Small workshops that spray oil, flux, glue or paint in measured shots need a benchtop controller for their spray valve. It meters compressed air only; the liquid never enters it. The valve has two air hoses, one that opens its piston and one that atomises the liquid. The operator sets the atomising pressure and the shot time, then fires by hand, by pedal or from a machine's signal, and the machine must be told when the shot ends.

The controller works all day on a dry indoor bench. Its front gets splashed and must wipe clean. A knock must not shift the pressure setting, and a power cut must vent both hoses.

It connects to a 6 mm air tube, a standard IEC mains lead (220 V, 50/60 Hz) and the hoses' miniature quick plugs.

It is a mid-priced product, so cost matters, but not above reliability. The maker is a sheet-metal and assembly shop with no budget for moulds or dedicated press tools. One person assembles each unit with hand tools.

| Target | Value |
|---|---|
| Yearly volume | 2,000 |
| Overall size, with controls and feet, without hoses and leads | at most 270 wide, 270 deep, 105 mm high |
| Mass | at most 3.2 kg |
| Shop air | 0.6 to 0.7 MPa |
| Atomising air | 0 to 0.5 MPa, readable to 0.05 MPa |
| Piston air | at least 0.4 MPa at any atomising setting |
| Air passage to each hose | at least the area of a 1.5 mm hole |
| Shot time | 0.05 to 60 s, within 0.1% |
| Finger force on any key | at most 4 N |
| Access to mains | none for a 12 mm test finger |
| Push or tug on mains socket, air inlet, hose connection or pressure control | 100 N |

The designer's answer:

**What the brief really asks**

The box holds three things that should stay apart: air that may carry oil and water, low-voltage electronics, and mains. The load cases are 0.7 MPa in every air part and 100 N on the mains socket, air inlet, hose connections and pressure control.

**Two hoses, two pressures**

1. *Only the atomising line is regulated.* One regulator for both lines would starve the piston whenever the atomising air is set below 0.4 MPa. A second regulator would add another knob for a pressure that nobody needs to adjust. So a twin elbow splits the inlet: one branch feeds the trigger valve at shop pressure, the other feeds the regulator, then the gauge and the atomising valve.

2. *Each line has a 3/2 solenoid valve, closed at rest.* Without current the outlet is open to exhaust, so a power cut vents both hoses. The valves act directly and so work from zero pressure. The seat is 2 mm. With 1.5 mm of lift the gap round it is π × 2 × 1.5 = 9.4 mm², against 3.1 mm² in the seat, so the seat, not the lift, limits the valve.

3. *The regulator is a bought unit, 0 to 0.6 MPa, whose knob locks when pushed in.* Pulled out 3 mm, it turns. The gauge reads 0 to 1 MPa in 50 divisions, so each is 0.02 MPa.

**Keeping exhaust off the electronics**

4. *The valves lie one above the other, coils to the rear.* Their exhaust cores pass through 14 mm holes in the rear wall and carry silencers outside. Standing upright they would fit (58 mm tall, 66 with silencers) but would blow into the case. Lying side by side, each needs 19 + 30 + 20.4 = 69.4 mm with its fittings. Two of them, the 72 mm control board and the 51 mm supply fill 262 mm, all the inside width that the size limit allows, with no gaps and no room for tubes.

5. *The case is zoned.* Air is on the left, the control board in the middle, and the supply and mains inlet on the right. The valves sit at the couplers' heights, 24 and 52 mm above the underside, so the outlet tubes run level. Tubes bend at 17 mm radius.

**A case that opens for one pair of hands**

6. *Two folded pieces: a U chassis under an inverted U cover.* A moulded case is ruled out by the tooling limit. A welded box would need its seams dressed and leave access only from the top. The U chassis carries everything and is open at the top and, above its low flanges, at both sides.

7. *Both are 1.5 mm galvanised steel, powder coated.* Together they weigh about 1.8 kg (roughly 150,000 mm² × 1.5 mm × 7.85 g/cm³). Thinner sheet would save mass that the brief does not need saved, and leave less metal for threads. Tapped collars give M3 screws 2.8 mm of thread without loose nuts.

8. *A lip on the cover holds the top of the rear wall.* Two screws through it give the wall a second support when a plug is pushed in or a tube is pulled.

9. *Cooling is by seven slots a side, 3 mm wide.* Power is about 15 W.

**A flat front that still clicks**

10. *One printed film covers the front.* Five separate push buttons would mean five nuts, ten hand-fitted wires and dirt-catching rims. Instead a 0.075 mm polyester film lies over five tactile switches on one board. At 0.125 mm, a key whose button stands 0.3 mm short would take an estimated 4 to 5 N, against the 4 N allowed.

11. *The film is free over the keys.* Its 0.5 mm clear backing is cut away in two bays, so the film is free for at least 5.5 mm from each key's centre, where a 7 mm hole would give 3.5 mm. Bending stiffness falls with the square of that span. The backing also closes the display window and the lamp holes.

12. *Couplers seat on steel, not film.* Their nuts stand in 19.5 mm openings. The gauge's bezel and the regulator's ring nut cover the film's cut edges.

**Timing and power**

13. *A crystal-timed controller drives the valves.* The control board, drawn bare in the program, is also to take the pedal and machine inputs and carry an end-of-shot relay.

14. *The supply is a bought, enclosed 24 V unit of 1.1 A.* Two 4.8 W coils draw 0.4 A; the rest is estimated at 0.12 A.

**How each piece is made at 2,000 a year**

- Chassis and cover: turret punched, the cover's edges deburred and brushed round, folded, powder coated. One thickness, reliefs at the corners, masked threads and earth points.
- Valve bracket: punched, folded once, zinc plated. Gauge clamp: laser cut, folded to a U, zinc plated.
- Overlay and backing: cut on steel-rule dies, which are cheap enough for this volume.
- Boards: 1.6 mm FR4, with switches and lamps soldered to the key board.
- Bought: regulator, gauge, valves, couplers, fittings, tube, display, supply, inlet, sockets, feet and fasteners.

**Order of assembly**

1. Clinch standoffs and studs into the chassis before coating; screw on the feet.
2. Join overlay and backing and stick them on, before anything that clamps over them.
3. Fit couplers and air inlet, then the gauge and its clamp.
4. Screw the elbows into the regulator, pass it through from behind and tighten the ring nut.
5. Fit key board and display.
6. Build the valves and fittings on their bracket, slide the cores into the rear wall, screw the bracket down from below, and add the silencers.
7. Fit earth leads, supply, control board, mains inlet and sockets.
8. Push in the six tubes, leak test, wire up and test.
9. Earth the cover and screw it on, lip first.

**Check against the brief**

| Target | Verdict |
|---|---|
| Size | Met: 237 wide over screw heads, 240 deep with the knob pulled out, 91 mm high |
| Mass | Met: about 2.8 kg of 3.2, before paint and the board's parts |
| Shop air | Met: lowest rating is the valves' 0.8 MPa |
| Atomising air | Range and reading met: 0 to 0.6 MPa, 0.02 MPa divisions. Holding 0.5 MPa during a shot from 0.6 MPa shop air is to be tested |
| Piston air | Met: shop pressure, at least 0.6 MPa, independent of the regulator; the shared 12.6 mm² bore is four times the atomising seat |
| Air passage | Piston line met: 3.1 mm² at the 2 mm valve seat, against 1.8 mm². Atomising line to be tested: its seat is the same, but the opening inside the bought regulator is not known |
| Venting at power cut, locked setting | Met: without current the valves open to exhaust; the knob turns only when pulled out |
| Splashed front | To be tested: film and backing close the keys, window and lamps, but couplers, gauge and regulator have no seals at the wall; where splashes get in, sealing rings must be added |
| Pedal, machine signal, end of shot | Not shown: the sockets are there, but the board's circuit and firmware must be designed, then tested |
| Shot time | To be tested: the crystal can time the signal this closely, but the range depends on firmware, and the valves' own delay counts in short shots. At 0.05 s, 0.1% is 0.05 ms, closer than solenoid valves repeat, so the buyer must say whether the target is for the signal or the air |
| Key force | To be tested: about 1.8 N nominal. If a button stands 0.3 mm short, an estimated 1.6 N for the switch + (5 − 1.6) N × 0.075 / 0.125 = 3.6 N, so close to 4 N that it must be measured on short buttons before release |
| Mains access | Met: 3 mm vents, 5 mm corner reliefs |
| 100 N loads | To be tested. Coupler shank: 100 N × 27 mm / 112 mm³ = 24 MPa. Ring nut on film: 100 N / 200 mm² = 0.5 MPa. The 1.5 mm walls' bending is still to be worked out |
| All-day work | Not shown: coil and supply temperatures must be measured with both valves held on, and the valves' rated life set against the shots per day |
| Connections | Tube and mains lead met: 6 mm push-in union, C14 inlet. The hose plugs' pattern and the supply's input range must be confirmed |
| Cost | Not costed: parts must be priced and a one-person build timed before release |

**Trade-offs accepted, and work still open**

- The flat keys cannot be felt; only the print shows them, and its artwork is still to be drawn.
- The display's contrast is set once, before the cover goes on.
- The 0.075 mm film wears sooner than one of 0.125 mm, so its life under the keys must be tested.
- The cover's punched edges could cut a hand if only the powder coat rounded them, so the blank is deburred and its edges brushed round before folding, one more step per cover.
- Some side-screw collars stand only 2.8 mm from a bend or an edge, less than good practice: the screws must move, or a trial fold must show sound threads.
- The mains switch's poles must be checked with a meter on the first inlet bought.

design.py (build123d, millimetres) builds the pieces and their assembly, and ends with product, the parts list, where each made piece names the folder of its shop programs. Its other words: bodies: what moves as one, the first standing still; joins: how the copies of a body hold; joints: a tree, each at 0 in the pose drawn; cables: drawn only; order: each copy with the way it comes from, and how far; show: about six seconds of the product at work; in_place: wound, tied or threaded where it sits; yearly: how many are made in a year; spec: the ratings, loads, sizes and flows of such a product; turn: leaves its place by turning. Part 1 of 2:

FILE: design.py
"""Benchtop spray valve controller: a regulator and two timed air valves in a folded steel case."""
from build123d import *

# Places on the case: x from its middle, y from the cover's front edge, z from the chassis' underside.

# Case
CASE_W, CASE_D, CASE_H = 232, 186, 81
T, BEND_R, COVER_R = 1.5, 1.5, 2.5  # sheet, and inside radii
RELIEF, CORNER_R = 2, 2.5  # bend reliefs
HALF, WALL_H = CASE_W / 2 - T - 0.3, CASE_H - T - 0.5  # the chassis leaves room for two coats and the brake's scatter
FRONT = 2  # the front wall stands back under the cover
REAR, REAR_H = CASE_D - T, CASE_H - T - COVER_R - 0.5  # the rear wall lies against the cover's lip, under its bend
LIP_H, LIP_SCREWS = 18, [(-80, 69), (80, 69)]  # two screws through the lip hold the top of the rear wall
LIP_HALF = CASE_W / 2 - T - COVER_R - RELIEF
FLANGE_H, EAR_L, EAR_H = 14, 16, 16
SCREW_Y, SCREW_LOW, SCREW_HIGH, COVER_HOLE = 12, 8, 60, 4
COVER_SCREWS = [(SCREW_Y, SCREW_HIGH), (SCREW_Y, SCREW_LOW), (CASE_D - SCREW_Y, SCREW_LOW)]  # those on the left
VENTS, VENT_PITCH, VENT_L, VENT_W, VENT_Y, VENT_Z = 7, 7, 32, 3, 148, 29  # those on the left
M2, M3, M3_HOLE, M4, M4_HOLE, COLLAR_H = 2, 3, 3.4, 4, 4.5, 1.3
FOOT_D, FOOT_H, FOOT_SEAT, FOOT_X, FOOT_Y = 17, 10, 2.2, 100.5, 15
FEET = [(x, y) for x in (-FOOT_X, FOOT_X) for y in (FOOT_Y, CASE_D - FOOT_Y)]

# Front
FILM = 0.075  # hard-coated polyester; its five keys are flat, and marked by the print alone
BACKING = 0.5  # clear polyester with adhesive on both sides, except at the window and the lamps
INSET = 0.5  # of the overlay from the wall's outline and holes
FACE = FRONT - BACKING - FILM
AXIS_Z, OUTLET_X, OUTLET_PITCH, REG_X, GAUGE_X = 38, -96.5, 28, -65.5, -17
OUTLET_Z = [AXIS_Z + OUTLET_PITCH / 2, AXIS_Z - OUTLET_PITCH / 2]  # trigger air at supply pressure, regulated atomising air
M12, M12_HOLE, REG_HOLE, GAUGE_HOLE = 12, 12.2, 30.5, 41
AIR_HOLES = [*[(OUTLET_X, z, M12_HOLE) for z in OUTLET_Z], (REG_X, AXIS_Z, REG_HOLE), (GAUGE_X, AXIS_Z, GAUGE_HOLE)]
NUT_AF, NUT_ROUND, NUT_H = 17, 18.5, 3  # the couplers' white nuts seat on the steel, clear of the film
OVERLAY_HOLES = [(x, z, (NUT_ROUND if x == OUTLET_X else d) + 2 * INSET) for x, z, d in AIR_HOLES]
WINDOW_X, WINDOW_Z, WINDOW_W, WINDOW_H = 59, 50, 62, 14.5
OPENING_W, OPENING_H = 65, 17.5  # in the wall, behind the window
KEY_Z, KEY_STEP, ARROW_X, LAMP_X, KEY_X = 18, 6.8, 50, 68.3, 77.5
KEY_ROWS = [KEY_Z + KEY_STEP, KEY_Z - KEY_STEP]
ARROWS = [*[(ARROW_X, z) for z in KEY_ROWS], (ARROW_X - KEY_STEP, KEY_Z)]  # up, down, left
KEYS = ARROWS + [(KEY_X, z) for z in KEY_ROWS]  # and time, shot
LAMPS = [(LAMP_X, z) for z in KEY_ROWS]
KEY_HOLE, LAMP_HOLE = 7, 4  # in the wall
KEY_BAYS, BAY_Z, BAY_H, BAY_R = [(48, 28), (81, 18)], 19, 29, 3  # middle and width of where the backing leaves the film free to flex

# Air parts; ports are G1/8 to ISO 228, tube is 6 x 4
G18, G18_PITCH, PORT_DEEP = 9.73, 0.907, 8
TUBE_D, TUBE_BORE, TUBE_R = 6, 4, 17
FITTING_L, ELBOW_H, ELBOW_REACH, TUBE_GRIP = 19, 14, 21, 17
TWIN_PITCH, REG_TILT, VALVE_TILT = 13, 40, 20  # the twin elbow's sockets; how far the atomising tube's elbows point down
AIR_INLET_X, PANEL_NUT_AF, PANEL_NUT_H, PANEL_WASHER_T = -90, 15, 2.5, 0.5
COUPLER_L, COUPLER_HEX, SLEEVE_L, SLEEVE_TRAVEL = 24, 5, 12.5, 2.5
NECK_D, NECK_L, RING_D, RING_L, KNOB_D, KNOB_L, KNOB_PULL = 30, 10, 36, 7, 27, 27, 3
REG_W, REG_PORT = 2 * (REG_X - OUTLET_X - ELBOW_H), 32.5
BEZEL_D, BEZEL_BORE, BEZEL_H, DIAL_DEEP, DIAL_SWEEP = 45, 35, 3.5, 6, 270
DIAL_SCREWS = [(-3.3, -11), (3.3, -11)]
GAUGE_D, GAUGE_DEEP, GAUGE_PORT, STUD_PITCH, STUD_END = 40, 24, 34, 26, 36
CLAMP_W, CLAMP_SPAN, CLAMP_H, CLAMP_HOLE = 40, 46, 24.5, 17
VALVE_X, VALVE_W, VALVE_L, VALVE_H, VALVE_PORT, VALVE_SCREWS = -54, 20, 30, 24, 12, 20
COIL_H, SEAT_Z, ORIFICE, PLUNGER_L, LIFT = 34, 18, 2, 18, 1.5
VALVE_Y, EXHAUST_HOLE = REAR + 0.5 - VALVE_H - COIL_H, 14  # the coils' nuts reach through the rear wall, so the valves exhaust outside
BRACKET_Y, BRACKET_W, BRACKET_H, BRACKET_FOOT = VALVE_Y - T, 44, 60, 30
BRACKET_COLLARS = [(12, -13), (22, 13)]
BRACKET_SCREWS = [(VALVE_X - y, BRACKET_Y + x) for x, y in BRACKET_COLLARS]

# Electric parts
PCB, PCB_R, PCB_HOLE, STANDOFF_D, STANDOFF_L, KEY_STANDOFF_L = 1.6, 2, 3.2, 4.2, 10, 6
SPACER_L = 8  # the display's frame stands 0.4 behind the wall
LCD_HOLES = [(x, y) for x in (-37.5, 37.5) for y in (-15.5, 15.5)]  # 16 x 2 module, 75 x 31
LCD_PINS = [(-32 + 2.54 * n, 15.5) for n in range(16)]
KEYBOARD_X, KEYBOARD_W, KEYBOARD_H = 61, 64, 25
KEYBOARD_HOLES = [(x, y) for x in (-27.5, 27.5) for y in (-KEY_STEP, KEY_STEP)]
SWITCH_H, SWITCH_TRAVEL = KEY_STANDOFF_L + BACKING, 0.25
LAMP_H, LAMP_LEADS = 5.6, 2.54
BOARD_X, BOARD_Y, BOARD_W, BOARD_L = 19, 112, 72, 100
BOARD_HOLES = [(x, y) for x in (-31, 31) for y in (-45, 45)]
PLUG_PITCH = 2.5  # XH wire-to-board plugs: place of pin 1, and the angle of the row
PLUGS = {"J1": (31, 33, 270), "J2": (-31, 14, 90), "J3": (-31, -2, 90), "J4": (-22, 44, 0), "J5": (-8, 44, 0),
         "J6": (-28, -37, 0), "J7": (7, -37, 0), "keys": (-10, 0, 0)}
SUPPLY_X, SUPPLY_Y, SUPPLY_HOLES = 84, 79, [(-27.5, 0), (27.5, 0)]
TERMINALS = [(32, -18.7 + 7.62 * n, 17.5) for n in range(5)]  # the supply's L, N, earth, 0 V, 24 V
INLET_X, INLET_Z, INLET_W, INLET_H, INLET_SCREWS = 78, 34, 27.5, 47.5, [-20, 20]  # IEC 60320 C14
# The switch's two poles lie side by side along the rocker's pivot: the lower row of tabs is live, the upper neutral
INLET_TABS = [(-7, -15.5), (7, -15.5), (0, -11.5), (4, 10.5), (4, 17.5), (-4, 10.5), (-4, 17.5)]  # L, N, earth, switch in (L, N), out (L, N)
ROCKER_PIVOT = (0, 14, 2)
SOCKET_X, SOCKET_Z = [-6, 22], 50  # GX12 for pedal and machine
FLOOR_STUDS, COVER_STUD = [(100, 150), (76, 130)], (142, 66)  # earth: the inlet's alone, supply and cover lead, the cover's left side
LUG_T, LUG_SEAT = 0.75, 0.8

FRONT_STUDS = [(WINDOW_X + x, WINDOW_Z + y) for x, y in LCD_HOLES]
FRONT_STANDOFFS = [(KEYBOARD_X + x, KEY_Z + y) for x, y in KEYBOARD_HOLES]
FLOOR_STANDOFFS = [(BOARD_X + x, BOARD_Y + y) for x, y in BOARD_HOLES]
SUPPLY_SCREWS = [(SUPPLY_X, SUPPLY_Y + x) for x, _ in SUPPLY_HOLES]

# The chassis' round holes, as (x, y or z, diameter)
FRONT_HOLES = AIR_HOLES + [(*p, d) for places, d in ((KEYS, KEY_HOLE), (LAMPS, LAMP_HOLE), (FRONT_STUDS, M2), (FRONT_STANDOFFS, STANDOFF_D))
                           for p in places]
REAR_HOLES = [(AIR_INLET_X, AXIS_Z, M12_HOLE)] + [(x, SOCKET_Z, M12_HOLE) for x in SOCKET_X] + [(VALVE_X, z, EXHAUST_HOLE) for z in OUTLET_Z]
REAR_COLLARS = [(INLET_X + x, INLET_Z) for x in INLET_SCREWS] + LIP_SCREWS
FLOOR_HOLES = [(*p, M3_HOLE) for p in SUPPLY_SCREWS + BRACKET_SCREWS] + [(*p, STANDOFF_D) for p in FLOOR_STANDOFFS] + [(*p, M4) for p in FLOOR_STUDS]

X, Y, Z = Vector(1, 0, 0), Vector(0, 1, 0), Vector(0, 0, 1)
UP, DOWN = (Align.CENTER, Align.CENTER, Align.MIN), (Align.CENTER, Align.CENTER, Align.MAX)
CUT = Mode.SUBTRACT


def facing(x, y, z, out=Z, side=X):
    """A place whose z points along out, and its x along side."""
    return Plane((x, y, z), x_dir=side, z_dir=out).location


def channel(width, height, radius=BEND_R):
    """Section of a sheet bent to a U that stands on the x axis."""
    with BuildSketch() as section:
        with Locations((0, height)):
            RectangleRounded(width, 2 * height, radius + T)
            RectangleRounded(width - 2 * T, 2 * (height - T), radius, mode=CUT)
            Rectangle(width, height, align=(Align.CENTER, Align.MIN), mode=CUT)
    return section.sketch


def circles(holes):
    with BuildSketch() as sketch:
        for x, y, d in holes:
            with Locations((x, y)):
                Circle(d / 2)
    return sketch.sketch


def turned(*profile):
    """A solid of revolution about z, from (radius, z) corners."""
    with BuildPart() as solid:
        with BuildSketch(Plane.XZ):
            Polygon(*profile, align=None)
        revolve(axis=Axis.Z)
    return solid.part


def hexagon(flats, height, bore=0):
    with BuildPart() as prism:
        with BuildSketch():
            RegularPolygon(flats / 2, 6, major_radius=False)
            if bore:
                Circle(bore / 2, mode=CUT)
        extrude(amount=height)
    return prism.part


# ---------------------------------------------------------------- made pieces
COLLARS = [*[facing(x, y, T) for x, y in FEET], *[facing(x, REAR - T, z, -Y) for x, z in REAR_COLLARS],
           *[facing(s * (HALF - T), y, z, -s * X, Y) for s in (-1, 1) for y, z in COVER_SCREWS]]


def make_chassis():
    notch, middle = T + BEND_R + RELIEF, (FRONT + REAR) / 2
    with BuildPart() as chassis:
        with BuildSketch(Plane.YZ):  # floor and walls
            with Locations((middle, 0)):
                add(channel(REAR - FRONT, WALL_H))
            with Locations((REAR, WALL_H)):
                Rectangle(4 * T, 2 * (WALL_H - REAR_H), mode=CUT)
        extrude(amount=HALF, both=True)
        fillet(chassis.edges().filter_by(Axis.Y).filter_by_position(Axis.Z, REAR_H - T, CASE_H), CORNER_R)
        for x in (-HALF, HALF):  # bend reliefs
            with Locations((x, CASE_D / 2, 0)):
                Box(2 * notch, CASE_D, 2 * notch, mode=CUT)
            with Locations((x, FRONT, SCREW_HIGH)):
                Box(2 * notch, 2 * notch, EAR_H + 2 * RELIEF, mode=CUT)
        with BuildSketch(Plane.XZ.offset(-middle)):  # side flanges
            add(channel(2 * HALF, FLANGE_H))
        extrude(amount=middle - FRONT - notch, both=True)
        with BuildSketch(Plane.XY.offset(SCREW_HIGH)):  # ears for the upper screws
            with Locations((0, FRONT)):
                add(channel(2 * HALF, EAR_L))
        extrude(amount=EAR_H / 2, both=True)
        with BuildSketch(Plane.XZ.offset(-FRONT)):
            add(circles(FRONT_HOLES))
            with Locations((WINDOW_X, WINDOW_Z)):
                Rectangle(OPENING_W, OPENING_H)
        extrude(amount=-T, mode=CUT)
        with BuildSketch(Plane.XZ.offset(-REAR)):
            add(circles(REAR_HOLES))
            with Locations((INLET_X, INLET_Z)):
                Rectangle(INLET_W, INLET_H)
        extrude(amount=T, mode=CUT)
        extrude(circles(FLOOR_HOLES), amount=T, mode=CUT)
        with Locations(*COLLARS):  # drawn and tapped M3
            Cylinder((M3 + T) / 2, COLLAR_H, align=UP)
            Cylinder(M3 / 2, 2 * T, mode=CUT)
    return chassis.part


def make_cover():
    """The blank is deburred and its edges brushed round before folding; they are drawn square."""
    with BuildPart() as cover:
        with BuildSketch(Plane.XZ):
            with Locations((0, CASE_H)):
                add(channel(CASE_W, CASE_H, COVER_R), rotation=180)
        extrude(amount=-CASE_D)
        fillet(cover.edges().filter_by(Axis.X).group_by(Axis.Z)[0], T)
        with BuildSketch(Plane.YZ):
            with Locations(*COVER_SCREWS):
                Circle(COVER_HOLE / 2)
            with Locations((VENT_Y, VENT_Z)), GridLocations(VENT_PITCH, 0, VENTS, 1):
                SlotOverall(VENT_L, VENT_W, rotation=90)
        extrude(amount=CASE_W / 2, both=True, mode=CUT)
        with Locations(facing(-CASE_W / 2, *COVER_STUD, -X, Y)):
            Hole(M4 / 2, T)
        with Locations((0, CASE_D, CASE_H)):  # bend reliefs
            Box(2 * (LIP_HALF + RELIEF), 2 * (T + COVER_R + RELIEF), 4 * T, mode=CUT)
        with BuildSketch(Plane.YZ):  # rear lip
            with Locations((CASE_D / 2, CASE_H)):
                add(channel(CASE_D, LIP_H, COVER_R), rotation=180)
            Rectangle(CASE_D / 2, CASE_H, align=Align.MIN, mode=CUT)
        extrude(amount=LIP_HALF, both=True)
        with Locations(*[facing(x, CASE_D, z, Y) for x, z in LIP_SCREWS]):
            Hole(COVER_HOLE / 2, T)
    return cover.part


def overlay_outline():
    with BuildSketch() as outline:
        with Locations((0, WALL_H / 2)):
            Rectangle(2 * (HALF - INSET), WALL_H - 2 * INSET)
        fillet(outline.vertices().group_by(Axis.Y)[-1], CORNER_R)
        add(circles(OVERLAY_HOLES), mode=CUT)
    return outline.sketch


def make_overlay():
    with BuildPart() as overlay:
        with BuildSketch():
            add(overlay_outline())
            with Locations((WINDOW_X, WINDOW_Z)):
                Rectangle(WINDOW_W, WINDOW_H, mode=CUT)
            with Locations(*LAMPS):
                Circle(LAMP_HOLE / 2, mode=CUT)
        extrude(amount=FILM)
    return overlay.part


def make_overlay_backing():
    """It sticks the overlay to the wall, and closes the window and the lamps' holes."""
    with BuildPart() as backing:
        with BuildSketch():
            add(overlay_outline())
            for x, width in KEY_BAYS:
                with Locations((x, BAY_Z)):
                    RectangleRounded(width, BAY_H, BAY_R, mode=CUT)
        extrude(amount=BACKING)
    return backing.part


def make_gauge_clamp():
    """Its web's outer face lies on z = 0; the legs bear on the back of the front wall.
    The self-locking nuts go just snug, 100 N each; the gauge's back, 1.1 away, stops the web if they are forced."""
    with BuildPart() as clamp:
        with BuildSketch(Plane.YZ):
            add(channel(CLAMP_SPAN, CLAMP_H))
        extrude(amount=CLAMP_W / 2, both=True)
        Hole(CLAMP_HOLE / 2)
        with GridLocations(0, STUD_PITCH, 1, 2):
            Hole(M4_HOLE / 2)
    return clamp.part


def make_valve_bracket():
    """An angle with its heel on the y axis."""
    with BuildPart() as bracket:
        with BuildSketch(Plane.XZ):
            with Locations((BRACKET_FOOT, 0)):
                add(channel(2 * BRACKET_FOOT, BRACKET_H))
            Rectangle(BRACKET_FOOT, BRACKET_H, align=Align.MIN, mode=Mode.INTERSECT)
        extrude(amount=BRACKET_W / 2, both=True)
        with BuildSketch(Plane.YZ):
            with Locations(*[(0, z - T) for z in OUTLET_Z]), GridLocations(VALVE_SCREWS, 0, 2, 1):
                Circle(M3_HOLE / 2)
        extrude(amount=T, mode=CUT)
        with Locations(*[(x, y, T) for x, y in BRACKET_COLLARS]):  # drawn and tapped M3
            Cylinder((M3 + T) / 2, COLLAR_H, align=UP)
            Cylinder(M3 / 2, 2 * T, mode=CUT)
    return bracket.part


def make_control_board():
    with BuildPart() as board:
        with BuildSketch():
            RectangleRounded(BOARD_W, BOARD_L, PCB_R)
            with Locations(*BOARD_HOLES):
                Circle(PCB_HOLE / 2, mode=CUT)
        extrude(amount=PCB)
    return board.part


def make_key_board():
    with BuildPart() as board:
        with BuildSketch():
            RectangleRounded(KEYBOARD_W, KEYBOARD_H, PCB_R)
            with Locations(*KEYBOARD_HOLES):
                Circle(PCB_HOLE / 2, mode=CUT)
            with Locations(*[(x - KEYBOARD_X, z - KEY_Z) for x, z in LAMPS]), GridLocations(0, LAMP_LEADS, 1, 2):
                Circle(0.45, mode=CUT)
        extrude(amount=PCB)
    return board.part


# ---------------------------------------------------------------- bought air parts
def make_regulator_body():
    """The regulator's shoulder seats on z = 0. Inlet at -x, outlet at +x, gauge port at +y.
    The poppet lies between the inlet and the other two, which are drawn as one passage"""
    with BuildPart() as body:
        with Locations((0, 0, -REG_PORT)):
            Box(REG_W, REG_W, 30)
        chamfer(body.edges().filter_by(Axis.Z), 3)
        add(turned((0, 15 - REG_PORT), (18, 15 - REG_PORT), (18, 0), (NECK_D / 2, 0), (NECK_D / 2, NECK_L), (10, NECK_L), (10, 30), (0, 30)))
        with Locations(*[facing(*(way * REG_W / 2 - Z * REG_PORT), way, Z) for way in (-X, X, Y)]):
            CounterBoreHole(TUBE_BORE / 2, G18 / 2, PORT_DEEP, REG_W / 2)
    return body.part


def make_regulator_knob():
    r, top = KNOB_D / 2, NECK_L + KNOB_L
    with BuildPart() as knob:
        add(turned((10.1, NECK_L), (r + 0.5, NECK_L), (r + 0.5, NECK_L + 2), (r, NECK_L + 2.5), (r - 0.7, top), (0, top), (0, 31), (10.1, 31)))
        fillet(knob.edges().group_by(Axis.Z)[-1], 2.2)
        with BuildSketch(Plane.XY.offset(top)):  # sunk ring in the face
            Circle(10)
            Circle(6.5, mode=CUT)
        extrude(amount=-0.4, mode=CUT)
        with Locations((0, 0, NECK_L + 5)), PolarLocations(r - 0.7, 6, 10):  # grip ribs
            Cylinder(1, KNOB_L - 9, align=UP)
    return knob.part


def make_ring_nut():
    with BuildPart() as nut:
        for z, d, turn in ((0, RING_D, 0), (RING_L / 2, RING_D - 1.5, 11)):  # two rows of grip notches
            with BuildSketch(Plane.XY.offset(z)):
                Circle(d / 2)
                with PolarLocations(d / 2, 16, turn):
                    Rectangle(1.4, 3, mode=CUT)
            extrude(amount=RING_L / 2)
        Hole(NECK_D / 2)
    return nut.part


def make_gauge_case():
    """The gauge's bezel seats on z = 0."""
    r = GAUGE_D / 2
    with BuildPart() as case:
        add(turned((0, -GAUGE_DEEP), (r, -GAUGE_DEEP), (r, 0), (r - 1, 0), (r - 1, -DIAL_DEEP - 0.5), (0, -DIAL_DEEP - 0.5)))
        with Locations((0, 0, -GAUGE_PORT)):
            add(hexagon(14, GAUGE_PORT - GAUGE_DEEP))
            Cylinder(G18 / 2, PORT_DEEP, align=UP, mode=CUT)
        with Locations((0, 0, -GAUGE_DEEP)), GridLocations(0, STUD_PITCH, 1, 2):
            Cylinder(M4 / 2, STUD_END - GAUGE_DEEP, align=DOWN)
        with Locations(*DIAL_SCREWS):
            Hole(0.8, DIAL_DEEP + 4)
    return case.part


def make_gauge_bezel():
    r, bore, rim = BEZEL_D / 2, BEZEL_BORE / 2, GAUGE_D / 2
    with BuildPart() as bezel:
        add(turned((rim, -4), (rim + 0.3, -4), (rim + 0.3, 0), (r, 0), (r, BEZEL_H - 0.5), (bore, BEZEL_H), (bore, 1.5), (rim, 1.5)))
        fillet(bezel.edges().filter_by(GeomType.CIRCLE).group_by(SortBy.RADIUS)[-1].sort_by(Axis.Z)[-1], 1.5)
    return bezel.part


def make_gauge_lens():
    with BuildPart() as lens:
        Cylinder(GAUGE_D / 2, 1.5, align=UP)
    return lens.part


def make_gauge_dial():
    """The ticks are drawn right through the plate"""
    with BuildPart() as dial:
        with BuildSketch(Plane.XY.offset(-DIAL_DEEP)):
            Circle(GAUGE_D / 2 - 1)
            add(circles([(0, 0, 1.1), *[(x, y, 1.8) for x, y in DIAL_SCREWS]]), mode=CUT)
            for ticks, length, width in ((51, 1.5, 0.25), (11, 2.2, 0.3), (6, 2.8, 0.5)):
                with PolarLocations(11.5, ticks, 90 - DIAL_SWEEP / 2, DIAL_SWEEP, endpoint=True):
                    Rectangle(length, width, align=(Align.MIN, Align.CENTER), mode=CUT)
        extrude(amount=-0.5)
    return dial.part


def make_dial_screw():
    with BuildPart() as screw:
        Cylinder(1.6, 1.3, align=UP)
        fillet(screw.edges().group_by(Axis.Z)[-1], 0.8)
        Cylinder(0.8, 3, align=DOWN)
    return screw.part


def make_gauge_pointer():
    with BuildPart() as pointer:
        with BuildSketch(Plane.XY.offset(2 - DIAL_DEEP)):
            Circle(2.2)
            Polygon((-1.2, -8), (1.2, -8), (0.2, 14), (-0.2, 14), align=None, rotation=DIAL_SWEEP / 2)
        extrude(amount=0.6)
        with Locations((0, 0, -DIAL_DEEP - 0.5)):
            Cylinder(0.5, 2.5, align=UP)
    return pointer.part


def push_in_end(d):
    """A socket for the tube, standing on z = 0. Its lip seal and collet are drawn in one with it"""
    floor, collar = FITTING_L - TUBE_GRIP, FITTING_L - 2.5
    return turned((2.25, 0), (d / 2, 0), (d / 2, collar), (5, collar), (5, FITTING_L), (TUBE_D / 2, FITTING_L), (TUBE_D / 2, floor), (2.25, floor))


def make_coupler_nut():
    """It is run up to the coupler's hexagon, so the panel nut only squeezes it."""
    with BuildPart() as nut:
        Cylinder(NUT_ROUND / 2, NUT_H, align=UP)
        chamfer(nut.edges().group_by(Axis.Z)[-1], 0.7)
        add(hexagon(NUT_AF, NUT_H, M12), mode=Mode.INTERSECT)
    return nut.part

def make_coupler_body():
    """Socket for a miniature hose plug, in one with its bulkhead shank."""
    with BuildPart() as body:
        add(turned((2.25, 0), (6, 0), (6, COUPLER_L - 0.6), (5.4, COUPLER_L), (4.3, COUPLER_L), (4, COUPLER_L - 0.3), (4, 12), (2.25, 11)))
        add(hexagon(14, COUPLER_HEX, 8))
        add(push_in_end(M12), rotation=(180, 0, 0))
    return body.part

def make_air_inlet():
    """Bulkhead union; its hexagon seats on the outside of the wall, on z = 0."""
    with BuildPart() as union:
        add(push_in_end(M12))
        add(push_in_end(M12), rotation=(180, 0, 0))
        add(hexagon(PANEL_NUT_AF, 4, 8))
    return union.part


def make_coupler_sleeve():
    with BuildPart() as sleeve:
        Cylinder(7.5, SLEEVE_L, align=UP)
        chamfer(sleeve.edges().filter_by(GeomType.CIRCLE), 0.6)
        with Locations(*[(0, 0, z) for z in (1.7, 3.2, 9.5)]):  # grip rings
            Torus(7.5, 0.4, mode=CUT)
        Hole(6.05)
    return sleeve.part


def make_valve_body():
    """Base on z = 0, supply at +y, outlet at -y; the plunger shuts the seat in the middle."""
    with BuildPart() as body:
        Box(VALVE_W, VALVE_L, VALVE_H, align=UP)
        with Locations(facing(0, VALVE_L / 2, VALVE_PORT, Y)):
            CounterBoreHole(1.5, G18 / 2, PORT_DEEP, VALVE_L / 2 + ORIFICE / 2)
        with Locations(facing(0, -VALVE_L / 2, VALVE_PORT, -Y)):
            CounterBoreHole(1.5, G18 / 2, PORT_DEEP, VALVE_L / 2 - 3.5)
        with Locations((0, 0, VALVE_H)):
            CounterBoreHole(ORIFICE / 2, 7, VALVE_H - SEAT_Z, VALVE_H - VALVE_PORT)
        with Locations((0, -5, VALVE_H)):
            Hole(1.25, VALVE_H - VALVE_PORT)
        with GridLocations(0, VALVE_SCREWS, 1, 2):
            Cylinder(M3 / 2, 6, align=UP, mode=CUT)
    return body.part


def make_valve_coil():
    """The exhaust runs up through the core to an M5 port."""
    with BuildPart() as coil:
        with Locations((0, 0, VALVE_H)):
            Box(VALVE_W, VALVE_L - 2, COIL_H - 4, align=UP)
            chamfer(coil.edges().filter_by(Axis.Z), 2)
            Cylinder(6, COIL_H, align=UP)
        with Locations((0, 0, SEAT_Z)):
            Cylinder(4.1, PLUNGER_L + LIFT, align=UP, mode=CUT)
        with Locations((0, 0, VALVE_H + COIL_H)):
            CounterBoreHole(ORIFICE / 2, 2.5, 6)
    return coil.part


def make_valve_plunger():
    with BuildPart() as plunger:
        with BuildSketch(Plane.XY.offset(SEAT_Z)):
            Circle(4)
            Rectangle(5.5, 8, mode=Mode.INTERSECT)  # the exhaust passes along the flats
        extrude(amount=PLUNGER_L)
    return plunger.part


def make_silencer():
    """The exhaust leaves through its porous cap, drawn solid"""
    with BuildPart() as silencer:
        add(hexagon(8, 3, 5))
        add(turned((1.2, -4), (2.5, -4), (2.5, 0), (3.5, 0), (3, 8), (0, 8), (0, 6), (1.2, 6)))
    return silencer.part


def make_fitting():
    """Sold with an O-ring under the hexagon; drawn as one piece"""
    with BuildPart() as fitting:
        add(make_ring(G18, 4.5, 6).moved(Pos(0, 0, -6)))
        add(push_in_end(11.8))
        add(hexagon(13, 5, 8))
    return fitting.part


def make_elbow(pitch=0):
    """Sealed like the straight fitting; its body swivels on the stud. A twin has two sockets, pitch apart. Drawn as one piece"""
    sockets = [facing(0, y, ELBOW_H, X, Y) for y in sorted({-pitch / 2, pitch / 2})]
    with BuildPart() as elbow:
        add(hexagon(13, 5))
        Cylinder(G18 / 2, 6, align=DOWN)
        Cylinder(6.2, ELBOW_H + 6.4, align=UP)
        with Locations(*sockets):
            Cylinder(6, ELBOW_REACH - 2.5, align=UP)
            Cylinder(5, ELBOW_REACH, align=UP)
        if pitch:
            with Locations(facing(0, 0, ELBOW_H, Y)):
                Box(10, 12.4, pitch + 12.4)
                Cylinder(2.1, pitch + 5, mode=CUT)
        with Locations((0, 0, ELBOW_H + 2.3)):
            Cylinder(2.25, ELBOW_H + 9, align=DOWN, mode=CUT)
        with Locations(*[place * Pos(0, 0, ELBOW_REACH) for place in sockets]):
            CounterBoreHole(2, TUBE_D / 2, TUBE_GRIP, ELBOW_REACH)
    return elbow.part


def make_tube(corners):
    """A tube that starts at the origin and bends round its corners."""
    points = [p - corners[0] for p in corners]
    with BuildPart() as tube:
        with BuildLine():
            FilletPolyline(*points, radius=TUBE_R)
        with BuildSketch(Plane((0, 0, 0), z_dir=points[1])):
            Circle(TUBE_D / 2)
            Circle(TUBE_BORE / 2, mode=CUT)
        sweep()
    return tube.part


# ---------------------------------------------------------------- bought electric parts
def make_lcd_board():
    with BuildPart() as board:
        Box(80, 36, PCB, align=DOWN)
        with Locations(*LCD_HOLES):
            Hole(1.25)
        with Locations(*LCD_PINS):
            Hole(0.5)
    return board.part


def make_lcd_bezel():
    with BuildPart() as bezel:
        Box(71.3, 24.3, 7.6, align=UP)
        Box(64.5, 16, 7.6, align=UP, mode=CUT)
    return bezel.part


def make_lcd_screen():
    with BuildPart() as screen:
        Box(64.5, 16, 7.1, align=UP)
    return screen.part


def make_switch_body():
    with BuildPart() as body:
        Box(6, 6, 3.5, align=UP)
        with GridLocations(7.5, 4.5, 2, 2):
            Box(1.5, 0.7, 0.3, align=UP)
        with Locations((0, 0, 3 - SWITCH_TRAVEL)):
            Cylinder(1.8, 1, align=UP, mode=CUT)
    return body.part


def make_switch_button():
    return turned((0, 3), (1.75, 3), (1.75, SWITCH_H), (0, SWITCH_H))


def make_lamp():
    foot = LAMP_H - 5.3
    with BuildPart() as lamp:
        add(turned((0, foot), (1.9, foot), (1.9, foot + 1), (1.5, foot + 1), (1.5, LAMP_H), (0, LAMP_H)))
        fillet(lamp.edges().group_by(Axis.Z)[-1], 1.4)
        with Locations((0, 0, foot)), GridLocations(0, LAMP_LEADS, 1, 2):
            Box(0.5, 0.5, foot + PCB + 1, align=DOWN)
    return lamp.part


def make_supply():
    """The flap over its terminals is left off"""
    with BuildPart() as supply:
        Box(78, 51, 1.5, align=UP)
        with Locations((-7, 0, 0)):
            Box(64, 51, 28, align=UP)
        with Locations((31, TERMINALS[2][1], 0)):
            Box(12, 39.6, 15, align=UP)
        with Locations(*TERMINALS):
            Cylinder(2.7, 2.5, align=DOWN)
        with Locations((-7, 0, 28)), GridLocations(8, 8, 6, 4):
            Hole(2.5, 1)
        with Locations(*SUPPLY_HOLES):
            Cylinder(M3 / 2, 3, align=UP, mode=CUT)
    return supply.part


def make_inlet():
    """A 5 x 20 fuse lies in the drawer, between the live pin and its tab"""
    with BuildPart() as inlet:
        with BuildSketch():
            RectangleRounded(31, 51.5, 2)
            SlotOverall(50, 10)
        extrude(amount=3)
        Box(INLET_W - 0.4, INLET_H - 0.4, 24, align=DOWN)
        with BuildSketch(Plane.XY.offset(3)):
            with Locations((0, -13.5)):
                Polygon((-12.3, -8.3), (12.3, -8.3), (12.3, 3.3), (7.3, 8.3), (-7.3, 8.3), (-12.3, 3.3), align=None)
            with Locations(*INLET_TABS[:3]):  # the pins stay
                Rectangle(2, 4, mode=CUT)
        extrude(amount=-16.5, mode=CUT)
        with Locations(*[(x, y, -24) for x, y in INLET_TABS]):
            Box(0.8, 4.8, 8, align=DOWN)
        with Locations((0, 14, 3)):  # the rocker's well
            Box(19.2, 13, 18, mode=CUT)
        with BuildSketch(Plane.XY.offset(3)):  # the fuse drawer
            Rectangle(24, 8)
            Rectangle(23, 7, mode=CUT)
        extrude(amount=-1.5, mode=CUT)
        with Locations(*[(x, 0, 3) for x in INLET_SCREWS]):
            CounterSinkHole(M3_HOLE / 2, 3.36, counter_sink_angle=90)
    return inlet.part


def make_rocker():
    with BuildPart() as rocker:
        with BuildSketch(Plane.XZ):
            Polygon((-8.8, 3.2), (-8.2, -3), (8.2, -3), (8.8, 3.2), (0, 1.8), align=None, rotation=9)
        extrude(amount=6.3, both=True)
    return rocker.part.moved(Pos(ROCKER_PIVOT))


def socket_pins(count):
    return [p.position for p in PolarLocations(2.7, count).local_locations]


def make_socket(pins):
    with BuildPart() as socket:
        add(turned((0, -6.5), (6, -6.5), (6, -2), (7.5, -2), (7.5, 0), (6, 0), (6, 9.5), (4.8, 9.5), (4.8, 1), (0, 1)))
        with Locations(*[p - Z * 10 for p in socket_pins(pins)]):
            Cylinder(0.5, 17.5, align=UP)
    return socket.part


def make_lug():
    with BuildPart() as lug:
        with BuildSketch():
            Circle(4)
            Rectangle(8, 2.8, align=(Align.MIN, Align.CENTER))
            Circle(2.15, mode=CUT)
        extrude(amount=LUG_T)
        with Locations(facing(7, 0, 1.65, X, Y)):
            Cylinder(2.15, 10, align=UP)
    return lug.part


# ---------------------------------------------------------------- standard parts
def make_foot():
    with BuildPart() as foot:
        Cone(FOOT_D / 2 - 0.7, FOOT_D / 2, FOOT_H, align=DOWN)
        fillet(foot.edges().group_by(Axis.Z)[0], 1)
        with Locations(facing(0, 0, -FOOT_H, -Z)):
            CounterBoreHole(M3_HOLE / 2, 3.4, FOOT_H - FOOT_SEAT)
    return foot.part


def make_screw(length):
    """ISO 7045 M3."""
    with BuildPart() as screw:
        Cylinder(2.8, 2.4, align=UP)
        fillet(screw.edges().group_by(Axis.Z)[-1], 1.3)
        Cylinder(M3 / 2, length, align=DOWN)
        with Locations((0, 0, 2.4)), PolarLocations(0, 2, angular_range=180):
            Box(3, 0.7, 3, mode=CUT)
    return screw.part


def make_countersunk_screw():
    """ISO 10642 M3 x 8."""
    return turned((0, -8), (1.5, -8), (1.5, -1.86), (3.36, 0), (0, 0))


def make_lock_nut(d, flats, height):
    """ISO 10511."""
    with BuildPart() as nut:
        add(hexagon(flats, 0.8 * d))
        Cylinder(flats / 2 - 0.2, height, align=UP)
        Hole(d / 2)
    return nut.part


def make_ring(outside, bore, height):
    """A washer, standoff or stud; teeth and flush clinch heads left off"""
    return turned((bore / 2, 0), (outside / 2, 0), (outside / 2, height), (bore / 2, height))


# ---------------------------------------------------------------- places in the product
CASE = Pos(0, 0, FOOT_H)


def on_case(*place):
    return CASE * facing(*place)


def at(place, x=0, y=0, z=0):
    return (place * Pos(x, y, z)).position


COUPLERS = [on_case(OUTLET_X, FRONT - NUT_H, z, -Y) for z in OUTLET_Z]
AIR_INLET = on_case(AIR_INLET_X, REAR, AXIS_Z, Y)
BULKHEADS = [on_case(OUTLET_X, FRONT + T, z, Y) for z in OUTLET_Z] + [on_case(AIR_INLET_X, REAR - T, AXIS_Z, -Y)]  # inside the walls
REGULATOR = on_case(REG_X, FRONT + T, AXIS_Z, -Y)
GAUGE = on_case(GAUGE_X, FACE, AXIS_Z, -Y)
CLAMP = on_case(GAUGE_X, FRONT + T + CLAMP_H, AXIS_Z, -Y)
VALVES = [on_case(VALVE_X, VALVE_Y, z, Y, Z) for z in OUTLET_Z]
FITTINGS = [*[place * facing(0, -VALVE_L / 2, VALVE_PORT, -Y) for place in VALVES], GAUGE * facing(0, 0, -GAUGE_PORT, -Z)]
TWIN, VALVE_ELBOW = [place * facing(0, VALVE_L / 2, VALVE_PORT, Y, -Z) for place in VALVES]
ELBOWS = [*[REGULATOR * facing(*(way * REG_W / 2 - Z * REG_PORT), way, -Z) * Rot(0, 0, tilt) for way, tilt in ((-X, 0), (X, -REG_TILT), (Y, 0))],
          VALVE_ELBOW * Rot(0, 0, VALVE_TILT)]
LCD = on_case(WINDOW_X, FRONT + T + SPACER_L, WINDOW_Z, -Y)
KEYBOARD = on_case(KEYBOARD_X, FRONT + KEY_STANDOFF_L + PCB, KEY_Z, -Y)
SWITCHES = [on_case(x, FRONT + KEY_STANDOFF_L, z, -Y) for x, z in KEYS]
BOARD = on_case(BOARD_X, BOARD_Y, STANDOFF_L)
SUPPLY = on_case(SUPPLY_X, SUPPLY_Y, T, Z, Y)
INLET = on_case(INLET_X, REAR, INLET_Z, Y, -X)
SOCKETS = [on_case(x, REAR - T, SOCKET_Z, Y, -X) for x in SOCKET_X]
STUDS = [*[on_case(x, y, T, Z, -X) for x, y in FLOOR_STUDS], on_case(T - CASE_W / 2, *COVER_STUD, X, Y)]
LUGS = [place * Pos(0, 0, LUG_SEAT) for place in STUDS] + [STUDS[1] * facing(0, 0, LUG_SEAT + LUG_T, Z, -X)]

# Tubes, from the bottom of one fitting's socket to the next. Each has a bend that lets it be pushed in, and takes up its length
straight = [at(place, z=FITTING_L - TUBE_GRIP) for place in FITTINGS]
bulkhead = [at(place, z=TUBE_GRIP - FITTING_L) for place in COUPLERS + [AIR_INLET]]
angled = [at(place, ELBOW_REACH - TUBE_GRIP, 0, ELBOW_H) for place in ELBOWS]
twin = [at(TWIN, ELBOW_REACH - TUBE_GRIP, s * TWIN_PITCH / 2, ELBOW_H) for s in (-1, 1)]


def across(start, end, y):
    """A run that leaves start along y, crosses over at y, and meets end along y."""
    return [start, Vector(start.X, y, start.Z), Vector(end.X, y, end.Z), end]


INLET_RUN, SUPPLY_RUN, GAUGE_RUN = across(bulkhead[2], twin[0], 98), across(twin[1], angled[0], 86), across(angled[2], straight[2], 76)
ATOMISING_RUN = [angled[1], at(ELBOWS[1], 40, 0, ELBOW_H), at(ELBOWS[3], 36, 0, ELBOW_H), angled[3]]
OUTLET_RUN = [bulkhead[0], bulkhead[0] + Y * 60, straight[0] - X * 40, straight[0]]

if __name__ == "__main__":
    screw, m4_nut, coupler_nut = make_screw(6), make_lock_nut(M4, 7, 5), make_coupler_nut()
    standoff, key_standoff = make_ring(STANDOFF_D, M3, STANDOFF_L), make_ring(STANDOFF_D, M3, KEY_STANDOFF_L)
    foot, fitting, elbow, lug = make_foot(), make_fitting(), make_elbow(), make_lug()
    coupler, sleeve, outlet_tube = make_coupler_body(), make_coupler_sleeve(), make_tube(OUTLET_RUN)
    valve, coil, plunger, silencer = make_valve_body(), make_valve_coil(), make_valve_plunger(), make_silencer()
    switch, button, lamp = make_switch_body(), make_switch_button(), make_lamp()
    short_screw, washer, sunk_screw, socket_nut = make_screw(4), make_ring(7, 3.2, 0.5), make_countersunk_screw(), hexagon(14, 2, M12)
    assembly = Compound(children=[
        CASE * make_chassis(),  # Chassis-1
        CASE * make_cover(),  # Cover-1
        *[on_case(s * CASE_W / 2, y, z, s * X, Y) * screw for s in (-1, 1) for y, z in COVER_SCREWS],  # Cover screw
        *[on_case(x, CASE_D, z, Y) * screw for x, z in LIP_SCREWS],  # Cover screw
        *[on_case(x, y, 0) * foot for x, y in FEET],  # Foot
        *[on_case(x, y, -FOOT_SEAT, -Z) * screw for x, y in FEET],  # Foot screw
        on_case(0, FRONT - BACKING, 0, -Y) * make_overlay(),  # Overlay-1
        on_case(0, FRONT, 0, -Y) * make_overlay_backing(),  # Overlay backing-1
        AIR_INLET * make_air_inlet(),  # Air inlet-1
        *[place * make_ring(17, M12_HOLE, PANEL_WASHER_T) for place in BULKHEADS],  # Panel washer
        *[place * Pos(0, 0, PANEL_WASHER_T) * hexagon(PANEL_NUT_AF, PANEL_NUT_H, M12) for place in BULKHEADS],  # Panel nut
        *[place * Pos(0, 0, -NUT_H) * coupler_nut for place in COUPLERS],  # Coupler nut
        *[place * coupler for place in COUPLERS],  # Coupler body
        *[place * Pos(0, 0, COUPLER_HEX + SLEEVE_TRAVEL) * sleeve for place in COUPLERS],  # Coupler sleeve
        REGULATOR * make_regulator_body(),  # Regulator body-1
        REGULATOR * make_regulator_knob(),  # Regulator knob-1
        REGULATOR * Pos(0, 0, FRONT + T - FACE) * make_ring_nut(),  # Ring nut-1
        GAUGE * make_gauge_case(),  # Gauge case-1
        GAUGE * make_gauge_bezel(),  # Gauge bezel-1
        GAUGE * make_gauge_lens(),  # Gauge lens-1
        GAUGE * make_gauge_dial(),  # Gauge dial-1
        GAUGE * make_gauge_pointer(),  # Gauge pointer-1
        *[GAUGE * Pos(x, y, -DIAL_DEEP) * make_dial_screw() for x, y in DIAL_SCREWS],  # Dial screw
        CLAMP * make_gauge_clamp(),  # Gauge clamp-1
        *[CLAMP * facing(0, s * STUD_PITCH / 2, 0, -Z) * m4_nut for s in (-1, 1)],  # Clamp nut
        on_case(VALVE_X, BRACKET_Y, T, Z, Y) * make_valve_bracket(),  # Valve bracket-1
        *[on_case(x, y, 0, -Z) * screw for x, y in BRACKET_SCREWS],  # Bracket screw, thread lock
        *[place * valve for place in VALVES],  # Valve body
        *[place * coil for place in VALVES],  # Valve coil
        *[place * plunger for place in VALVES],  # Valve plunger
        *[place * Pos(0, 0, VALVE_H + COIL_H) * silencer for place in VALVES],  # Silencer
        *[place * facing(0, s * VALVE_SCREWS / 2, -T, -Z) * screw for place in VALVES for s in (-1, 1)],  # Valve screw, thread lock
        *[place * fitting for place in FITTINGS],  # Straight fitting
        *[place * elbow for place in ELBOWS],  # Elbow fitting
        TWIN * make_elbow(TWIN_PITCH),  # Twin elbow-1
        *[Pos(start) * outlet_tube for start in bulkhead[:2]],  # Outlet tube
        Pos(SUPPLY_RUN[0]) * make_tube(SUPPLY_RUN),  # Supply tube-1
        Pos(INLET_RUN[0]) * make_tube(INLET_RUN),  # Inlet tube-1
        Pos(ATOMISING_RUN[0]) * make_tube(ATOMISING_RUN),  # Atomising tube-1
        Pos(GAUGE_RUN[0]) * make_tube(GAUGE_RUN),  # Gauge tube-1
        *[on_case(x, FRONT, z, Y) * make_ring(M2, 0, 16) for x, z in FRONT_STUDS],  # Display stud
        *[on_case(x, FRONT + T, z, Y) * make_ring(5, 2.7, SPACER_L) for x, z in FRONT_STUDS],  # Spacer sleeve
        LCD * make_lcd_board(),  # Display board-1
        LCD * make_lcd_bezel(),  # Display bezel-1
        LCD * make_lcd_screen(),  # Display screen-1
        *[LCD * facing(x, y, -PCB, -Z) * make_lock_nut(M2, 4, 2.2) for x, y in LCD_HOLES],  # Display nut
        *[on_case(x, FRONT, z, Y) * key_standoff for x, z in FRONT_STANDOFFS],  # Key standoff
        KEYBOARD * make_key_board(),  # Key board-1
        *[KEYBOARD * facing(x, y, 0, -Z) * screw for x, y in KEYBOARD_HOLES],  # Key board screw
        *[place * switch for place in SWITCHES],  # Key switch
        *[place * button for place in SWITCHES],  # Key button
        on_case(LAMP_X, FRONT + KEY_STANDOFF_L, KEY_ROWS[0], -Y) * lamp,  # Time lamp-1
        on_case(LAMP_X, FRONT + KEY_STANDOFF_L, KEY_ROWS[1], -Y) * lamp,  # Shot lamp-1
        *[on_case(x, y, 0) * standoff for x, y in FLOOR_STANDOFFS],  # Board standoff
        BOARD * make_control_board(),  # Control board-1
        *[BOARD * Pos(x, y, PCB) * screw for x, y in BOARD_HOLES],  # Board screw
        SUPPLY * make_supply(),  # Power supply-1
        *[on_case(x, y, 0, -Z) * washer for x, y in SUPPLY_SCREWS],  # Supply washer
        *[on_case(x, y, -0.5, -Z) * short_screw for x, y in SUPPLY_SCREWS],  # Supply screw
        INLET * make_inlet(),  # Mains inlet-1
        INLET * make_rocker(),  # Mains rocker-1
        *[INLET * Pos(x, 0, 3) * sunk_screw for x in INLET_SCREWS],  # Inlet screw
        SOCKETS[0] * make_socket(2),  # Pedal socket-1
        SOCKETS[1] * make_socket(4),  # Signal socket-1
        *[place * Pos(0, 0, T) * socket_nut for place in SOCKETS],  # Socket nut
        *[place * Pos(0, 0, -T) * make_ring(M4, 0, 12) for place in STUDS],  # Earth stud
        *[place * make_ring(8, 4.3, LUG_SEAT) for place in STUDS],  # Earth washer
        *[place * lug for place in LUGS],  # Earth lug
        *[LUGS[n] * Pos(0, 0, LUG_T) * m4_nut for n in (0, 3, 2)],  # Earth nut
    ])

# ---------------------------------------------------------------- wiring
# The wires end in XH plugs and insulated receptacles, the earth wires are green and yellow; drawn plain
def wire(colour, d, start, leaves, end, arrives, *over):
    """A wire that leaves one terminal along leaves, and meets the other along arrives."""
    points = [start, *over, end]
    ways = [leaves, *[(b - a).normalized() for a, b in zip(points, points[2:])], arrives]
    return {"d": d, "finish": f"{colour} plastic", "through": [["frame", list(p), list(w)] for p, w in zip(points, ways)]}

def pad(plug, n):
    x, y, angle = PLUGS[plug]
    board = KEYBOARD if plug == "keys" else BOARD * Pos(0, 0, PCB)
    return at(board * Pos(x, y) * Rot(0, 0, angle), n * PLUG_PITCH)


def to_plug(colour, start, leaves, plug, n, *over):
    return wire(colour, 1.3, start, leaves, pad(plug, n), -Z, *over, pad(plug, n) + Z * 12)


tabs = [at(INLET, x, y, -32) for x, y in INLET_TABS]
terminals = [at(SUPPLY, *p) for p in TERMINALS]
barrels = [at(place, 17, 0, 1.65) for place in LUGS]
WIRES = [
    *[wire(colour, 2, tabs[n], -Y, tabs[n + 3], Y, (tabs[n] + tabs[n + 3]) / 2 - Vector(8 * n, 10, 0)) for n, colour in enumerate(("brown", "blue"))],
    *[wire(colour, 2, tabs[n + 5], -Y, terminals[n], -Z, terminals[n] + Y * 4 + Z * 14) for n, colour in enumerate(("brown", "blue"))],
    wire("green", 2, tabs[2], -Y, barrels[0], X, barrels[0] + Vector(-13, -6, 12)),
    wire("green", 2, barrels[3], X, terminals[2], -Z, barrels[3] + Vector(10, -4, 10), terminals[2] + Vector(3, 5, 8)),
    wire("green", 2, barrels[1], -X, barrels[2], -Y, barrels[1] + Vector(-3, 2, 14), barrels[1] + Vector(-15, -10, 62),  # slack to lift the cover off
         barrels[2] + Vector(60, -12, 6), barrels[2] + Vector(14, 14, 2)),
    *[to_plug(colour, terminals[4 - n], Z, "J1", n, terminals[4 - n] + Vector(-5, 5, 12)) for n, colour in enumerate(("red", "black"))],
    *[to_plug(colour, at(place, 3 * n - 1.5, VALVE_L / 2 - 1, 40), X, plug, n, at(place, rise, 36 + 3 * n, 30), at(place, rise, out, 12))
      for place, plug, rise, out in zip(VALVES, ("J2", "J3"), (0, 14), (42, 48)) for n, colour in enumerate(("red", "black"))],
    *[to_plug("white", at(place, *(p - Z * 10)), -Y, plug, n) for place, plug, pins in zip(SOCKETS, ("J4", "J5"), (2, 4))
      for n, p in enumerate(socket_pins(pins))],
    *[to_plug("grey", at(LCD, *p, -PCB), Y, "J6", n) for n, p in enumerate(LCD_PINS[:6] + LCD_PINS[10:])],
    *[to_plug("grey", pad("keys", n), Y, "J7", n, pad("keys", n) + Vector(-10, 16, 6)) for n in range(9)],
]


# ---------------------------------------------------------------- product
def copies(name, count, first=1):
    return [f"{name}-{n}" for n in range(first, first + count)]


def made(name, material, finish, **more):
    return {name: {"folder": name.lower().replace(" ", "_"), "material": material, "finish": finish, **more}}


def bought(name, material, finish, grams, *threads, **more):
    return {"bought": name, "material": material, "finish": finish, "grams": grams, "threads": list(threads), **more}


def thread(male, d, pitch, start, length, way=Z):
    return {"male": male, "d": d, "pitch": pitch, "from": list(start), "to": list(start + way * length)}


def port(mouth, out):
    return thread(False, G18, G18_PITCH, mouth, PORT_DEEP, -out)


def put(names, way, travel=30):
    return {"put": names, "from": list(way), "travel": travel}


def joint(name, kind, place, axis, span, **more):
    return {"name": name, "type": kind, "on": "frame", "moves": name, "at": list(place.position), "axis": list(axis), "range": span, **more}


O = Vector()
STUD_G18, SHANK_M12 = thread(True, G18, G18_PITCH, O, -6), thread(True, M12, 1, O, -16)
REG_UNIT = "air pressure regulator G1/8, relieving, 0 to 6 bar out, 10 bar in, locking knob, M30x1.5 neck"
GAUGE_UNIT = "panel pressure gauge 40 with front flange, 0 to 10 bar, G1/8 female"
VALVE_UNIT = "direct-acting solenoid valve 3/2, G1/8, 24 V DC 4.8 W, 0 to 8 bar, closed at rest"
COUPLER_UNIT = "miniature quick coupler socket, bulkhead M12x1, push-in for 6 mm tube, 10 bar"
LCD_UNIT = "character LCD module 1602, 16 x 2, green, 80 x 36, 5 V"
SWITCH_UNIT = "tactile switch 6 x 6 x 6.5, surface mount, 1.6 N"
INLET_UNIT = "IEC C14 mains inlet with two-pole rocker switch and 1 A slow fuse, 250 V"
BRACKET_SCREW, VALVE_SCREW = "Bracket screw, thread lock", "Valve screw, thread lock"  # the valves shake them
KEY_NAMES = ["up key", "down key", "left key", "time key", "shot key"]
VALVE_NAMES = ["trigger valve", "atomising valve"]
TUBE_ENDS = {"Atomising tube-1": ("Elbow fitting-2", "Elbow fitting-4"),
             "Outlet tube-2": ("Coupler body-2", "Straight fitting-2"), "Supply tube-1": ("Twin elbow-1", "Elbow fitting-1"),
             "Inlet tube-1": ("Air inlet-1", "Twin elbow-1"), "Outlet tube-1": ("Coupler body-1", "Straight fitting-1"),
             "Gauge tube-1": ("Elbow fitting-3", "Straight fitting-3")}  # from the floor up
CLINCHED = copies("Display stud", 4) + copies("Key standoff", 4) + copies("Board standoff", 4) + copies("Earth stud", 2)

product = {
    "name": "Benchtop spray valve controller",
    "yearly": 2000,
    "pieces": {
        **made("Chassis", "galvanised steel DX51D", "#f6f6f3 paint",
               threads=[thread(False, M3, 0.5, p.position - (way := Plane(p).z_dir) * T, T + COLLAR_H, way) for p in COLLARS]),
        **made("Cover", "galvanised steel DX51D", "#f6f6f3 paint"),
        **made("Overlay", "PET", "#1a1c26 plastic", flexible=True),
        **made("Overlay backing", "PET", "clear"),
        **made("Gauge clamp", "steel DC01", "zinc steel"),
        **made("Valve bracket", "steel DC01", "zinc steel",
               threads=[thread(False, M3, 0.5, Vector(p), T + COLLAR_H) for p in BRACKET_COLLARS]),
        **made("Control board", "FR4", "green"),
        **made("Key board", "FR4", "green"),
        "Regulator body": bought(REG_UNIT, "aluminium", "black paint", 135, thread(True, NECK_D, 1.5, O, NECK_L),
                                 *[port(way * REG_W / 2 - Z * REG_PORT, way) for way in (-X, X, Y)]),
        "Regulator knob": bought(REG_UNIT, "pom", "black plastic", 9),
        "Ring nut": bought("ribbed panel ring nut M30x1.5", "pom", "black plastic", 3, thread(False, NECK_D, 1.5, O, RING_L)),
        "Gauge case": bought(GAUGE_UNIT, "steel", "black paint", 60, port(-Z * GAUGE_PORT, -Z),
                             *[thread(True, M4, 0.7, Vector(0, s * STUD_PITCH / 2, -GAUGE_DEEP), GAUGE_DEEP - STUD_END) for s in (-1, 1)],
                             *[thread(False, 1.6, 0.35, Vector(x, y, -DIAL_DEEP - 0.5), -3.5) for x, y in DIAL_SCREWS]),
        "Gauge bezel": bought(GAUGE_UNIT, "stainless steel 304", "chrome", 6),
        "Gauge lens": bought(GAUGE_UNIT, "pc", "clear", 2),
        "Gauge dial": bought(GAUGE_UNIT, "aluminium", "white paint", 1.5),
        "Gauge pointer": bought(GAUGE_UNIT, "aluminium", "black paint", 0.15),
        "Dial screw": bought(GAUGE_UNIT, "brass", "nickel", 0.12, thread(True, 1.6, 0.35, O, -3)),
        "Coupler body": bought(COUPLER_UNIT, "brass", "nickel", 25, SHANK_M12),
        "Coupler sleeve": bought(COUPLER_UNIT, "brass", "nickel", 6),
        "Valve body": bought(VALVE_UNIT, "aluminium", "aluminium", 32, *[port(way * VALVE_L / 2 + Z * VALVE_PORT, way) for way in (Y, -Y)],
                             *[thread(False, M3, 0.5, way * VALVE_SCREWS / 2, 6) for way in (Y, -Y)]),
        "Valve coil": bought(VALVE_UNIT, "pa6 over copper", "black plastic", 55, thread(False, 5, 0.8, Z * (VALVE_H + COIL_H), -6)),
        "Valve plunger": bought(VALVE_UNIT, "stainless steel 430", "steel", 6),
        "Silencer": bought("sintered bronze exhaust silencer M5", "bronze", "brass", 3, thread(True, 5, 0.8, O, -4)),
        "Straight fitting": bought("push-in pneumatic fitting G1/8, 6 mm tube, straight, 10 bar", "brass", "nickel", 14, STUD_G18),
        "Elbow fitting": bought("push-in elbow G1/8, 6 mm tube, swivelling, 10 bar", "pbt", "black plastic", 13, STUD_G18),
        "Twin elbow": bought("push-in branch elbow G1/8, two 6 mm tubes, swivelling, 10 bar", "pbt", "black plastic", 17, STUD_G18),
        "Air inlet": bought("push-in bulkhead union M12x1, 6 mm tube, 10 bar", "brass", "nickel", 23, SHANK_M12),
        **{f"{name} tube": bought("polyurethane air tube 6 x 4, 10 bar", "TPU", "blue plastic", 3, tube=TUBE_D, flexible=True)
           for name in ("Inlet", "Supply", "Atomising", "Gauge", "Outlet")},
        "Display board": bought(LCD_UNIT, "glass-filled epoxy board", "green", 10),
        "Display bezel": bought(LCD_UNIT, "mild steel", "black", 8),
        "Display screen": bought(LCD_UNIT, "glass and acrylic light guide", "#4c7c5e, lit", 15),
        "Key switch": bought(SWITCH_UNIT, "pa6", "black plastic", 0.25),
        "Key button": bought(SWITCH_UNIT, "pom", "grey plastic", 0.07),
        "Time lamp": bought("LED 3 mm, red, diffused, 20 mA", "epoxy", "red, lit", 0.15),
        "Shot lamp": bought("LED 3 mm, green, diffused, 20 mA", "epoxy", "green, lit", 0.15),
        "Power supply": bought("enclosed power supply 24 V 25 W, 1.1 A, 78 x 51 x 28", "aluminium", "aluminium", 170,
                               *[thread(False, M3, 0.5, Vector(p), 2) for p in SUPPLY_HOLES]),
        "Mains inlet": bought(INLET_UNIT, "pa6", "black plastic", 28),
        "Mains rocker": bought(INLET_UNIT, "pc", "red plastic", 1.5),
        **{name: bought(f"GX aviation connector, 12 mm panel socket, {pins} pins, 125 V, 5 A", "zinc alloy", "nickel", 6, thread(True, 12, 1, O, 9.5))
           for name, pins in (("Pedal socket", 2), ("Signal socket", 4))},
        "Socket nut": bought("thin panel nut M12x1, hexagon 14, 2 thick, brass", "brass", "nickel", 1, thread(False, 12, 1, O, 2)),
        "Coupler nut": bought("white nylon lock nut M12x1, hexagon 17", "pa6", "#fbfaee plastic", 0.4, thread(False, M12, 1, O, NUT_H)),
        "Panel nut": bought("hex lock nut M12x1, 15 across flats, 2.5 high", "brass", "nickel", 1.9, thread(False, M12, 1, O, PANEL_NUT_H)),
        "Panel washer": bought("lock washer with inner teeth, 12.2 x 17 x 0.5", "spring steel", "zinc steel", 0.4),
        "Earth lug": bought("insulated ring lug M4 for 1 mm2 earth wire", "copper, tinned", "tin", 0.6),
        "Earth washer": bought("serrated lock washer M4, DIN 6798 A", "spring steel", "zinc steel", 0.2),
        "Foot": bought("rubber foot 17 x 10 with steel washer, screw hole M3, 6 kg", "rubber", "black rubber", 2),
        **{f"{name} screw": {"bought": "ISO7045 M3x6"} for name in ("Cover", "Foot", "Key board", "Board")},
        **{name: {"bought": "ISO7045 M3x6"} for name in (BRACKET_SCREW, VALVE_SCREW)},
        "Display stud": {"bought": "STUD M2x16"}, "Display nut": {"bought": "ISO10511 M2"},
        "Supply screw": {"bought": "ISO7045 M3x4"}, "Supply washer": {"bought": "ISO7089 M3"},  # the supply allows 2 mm of screw at most
        "Inlet screw": {"bought": "ISO10642 M3x8"},
        "Clamp nut": {"bought": "ISO10511 M4"}, "Earth nut": {"bought": "ISO10511 M4"}, "Earth stud": {"bought": "STUD M4x12"},
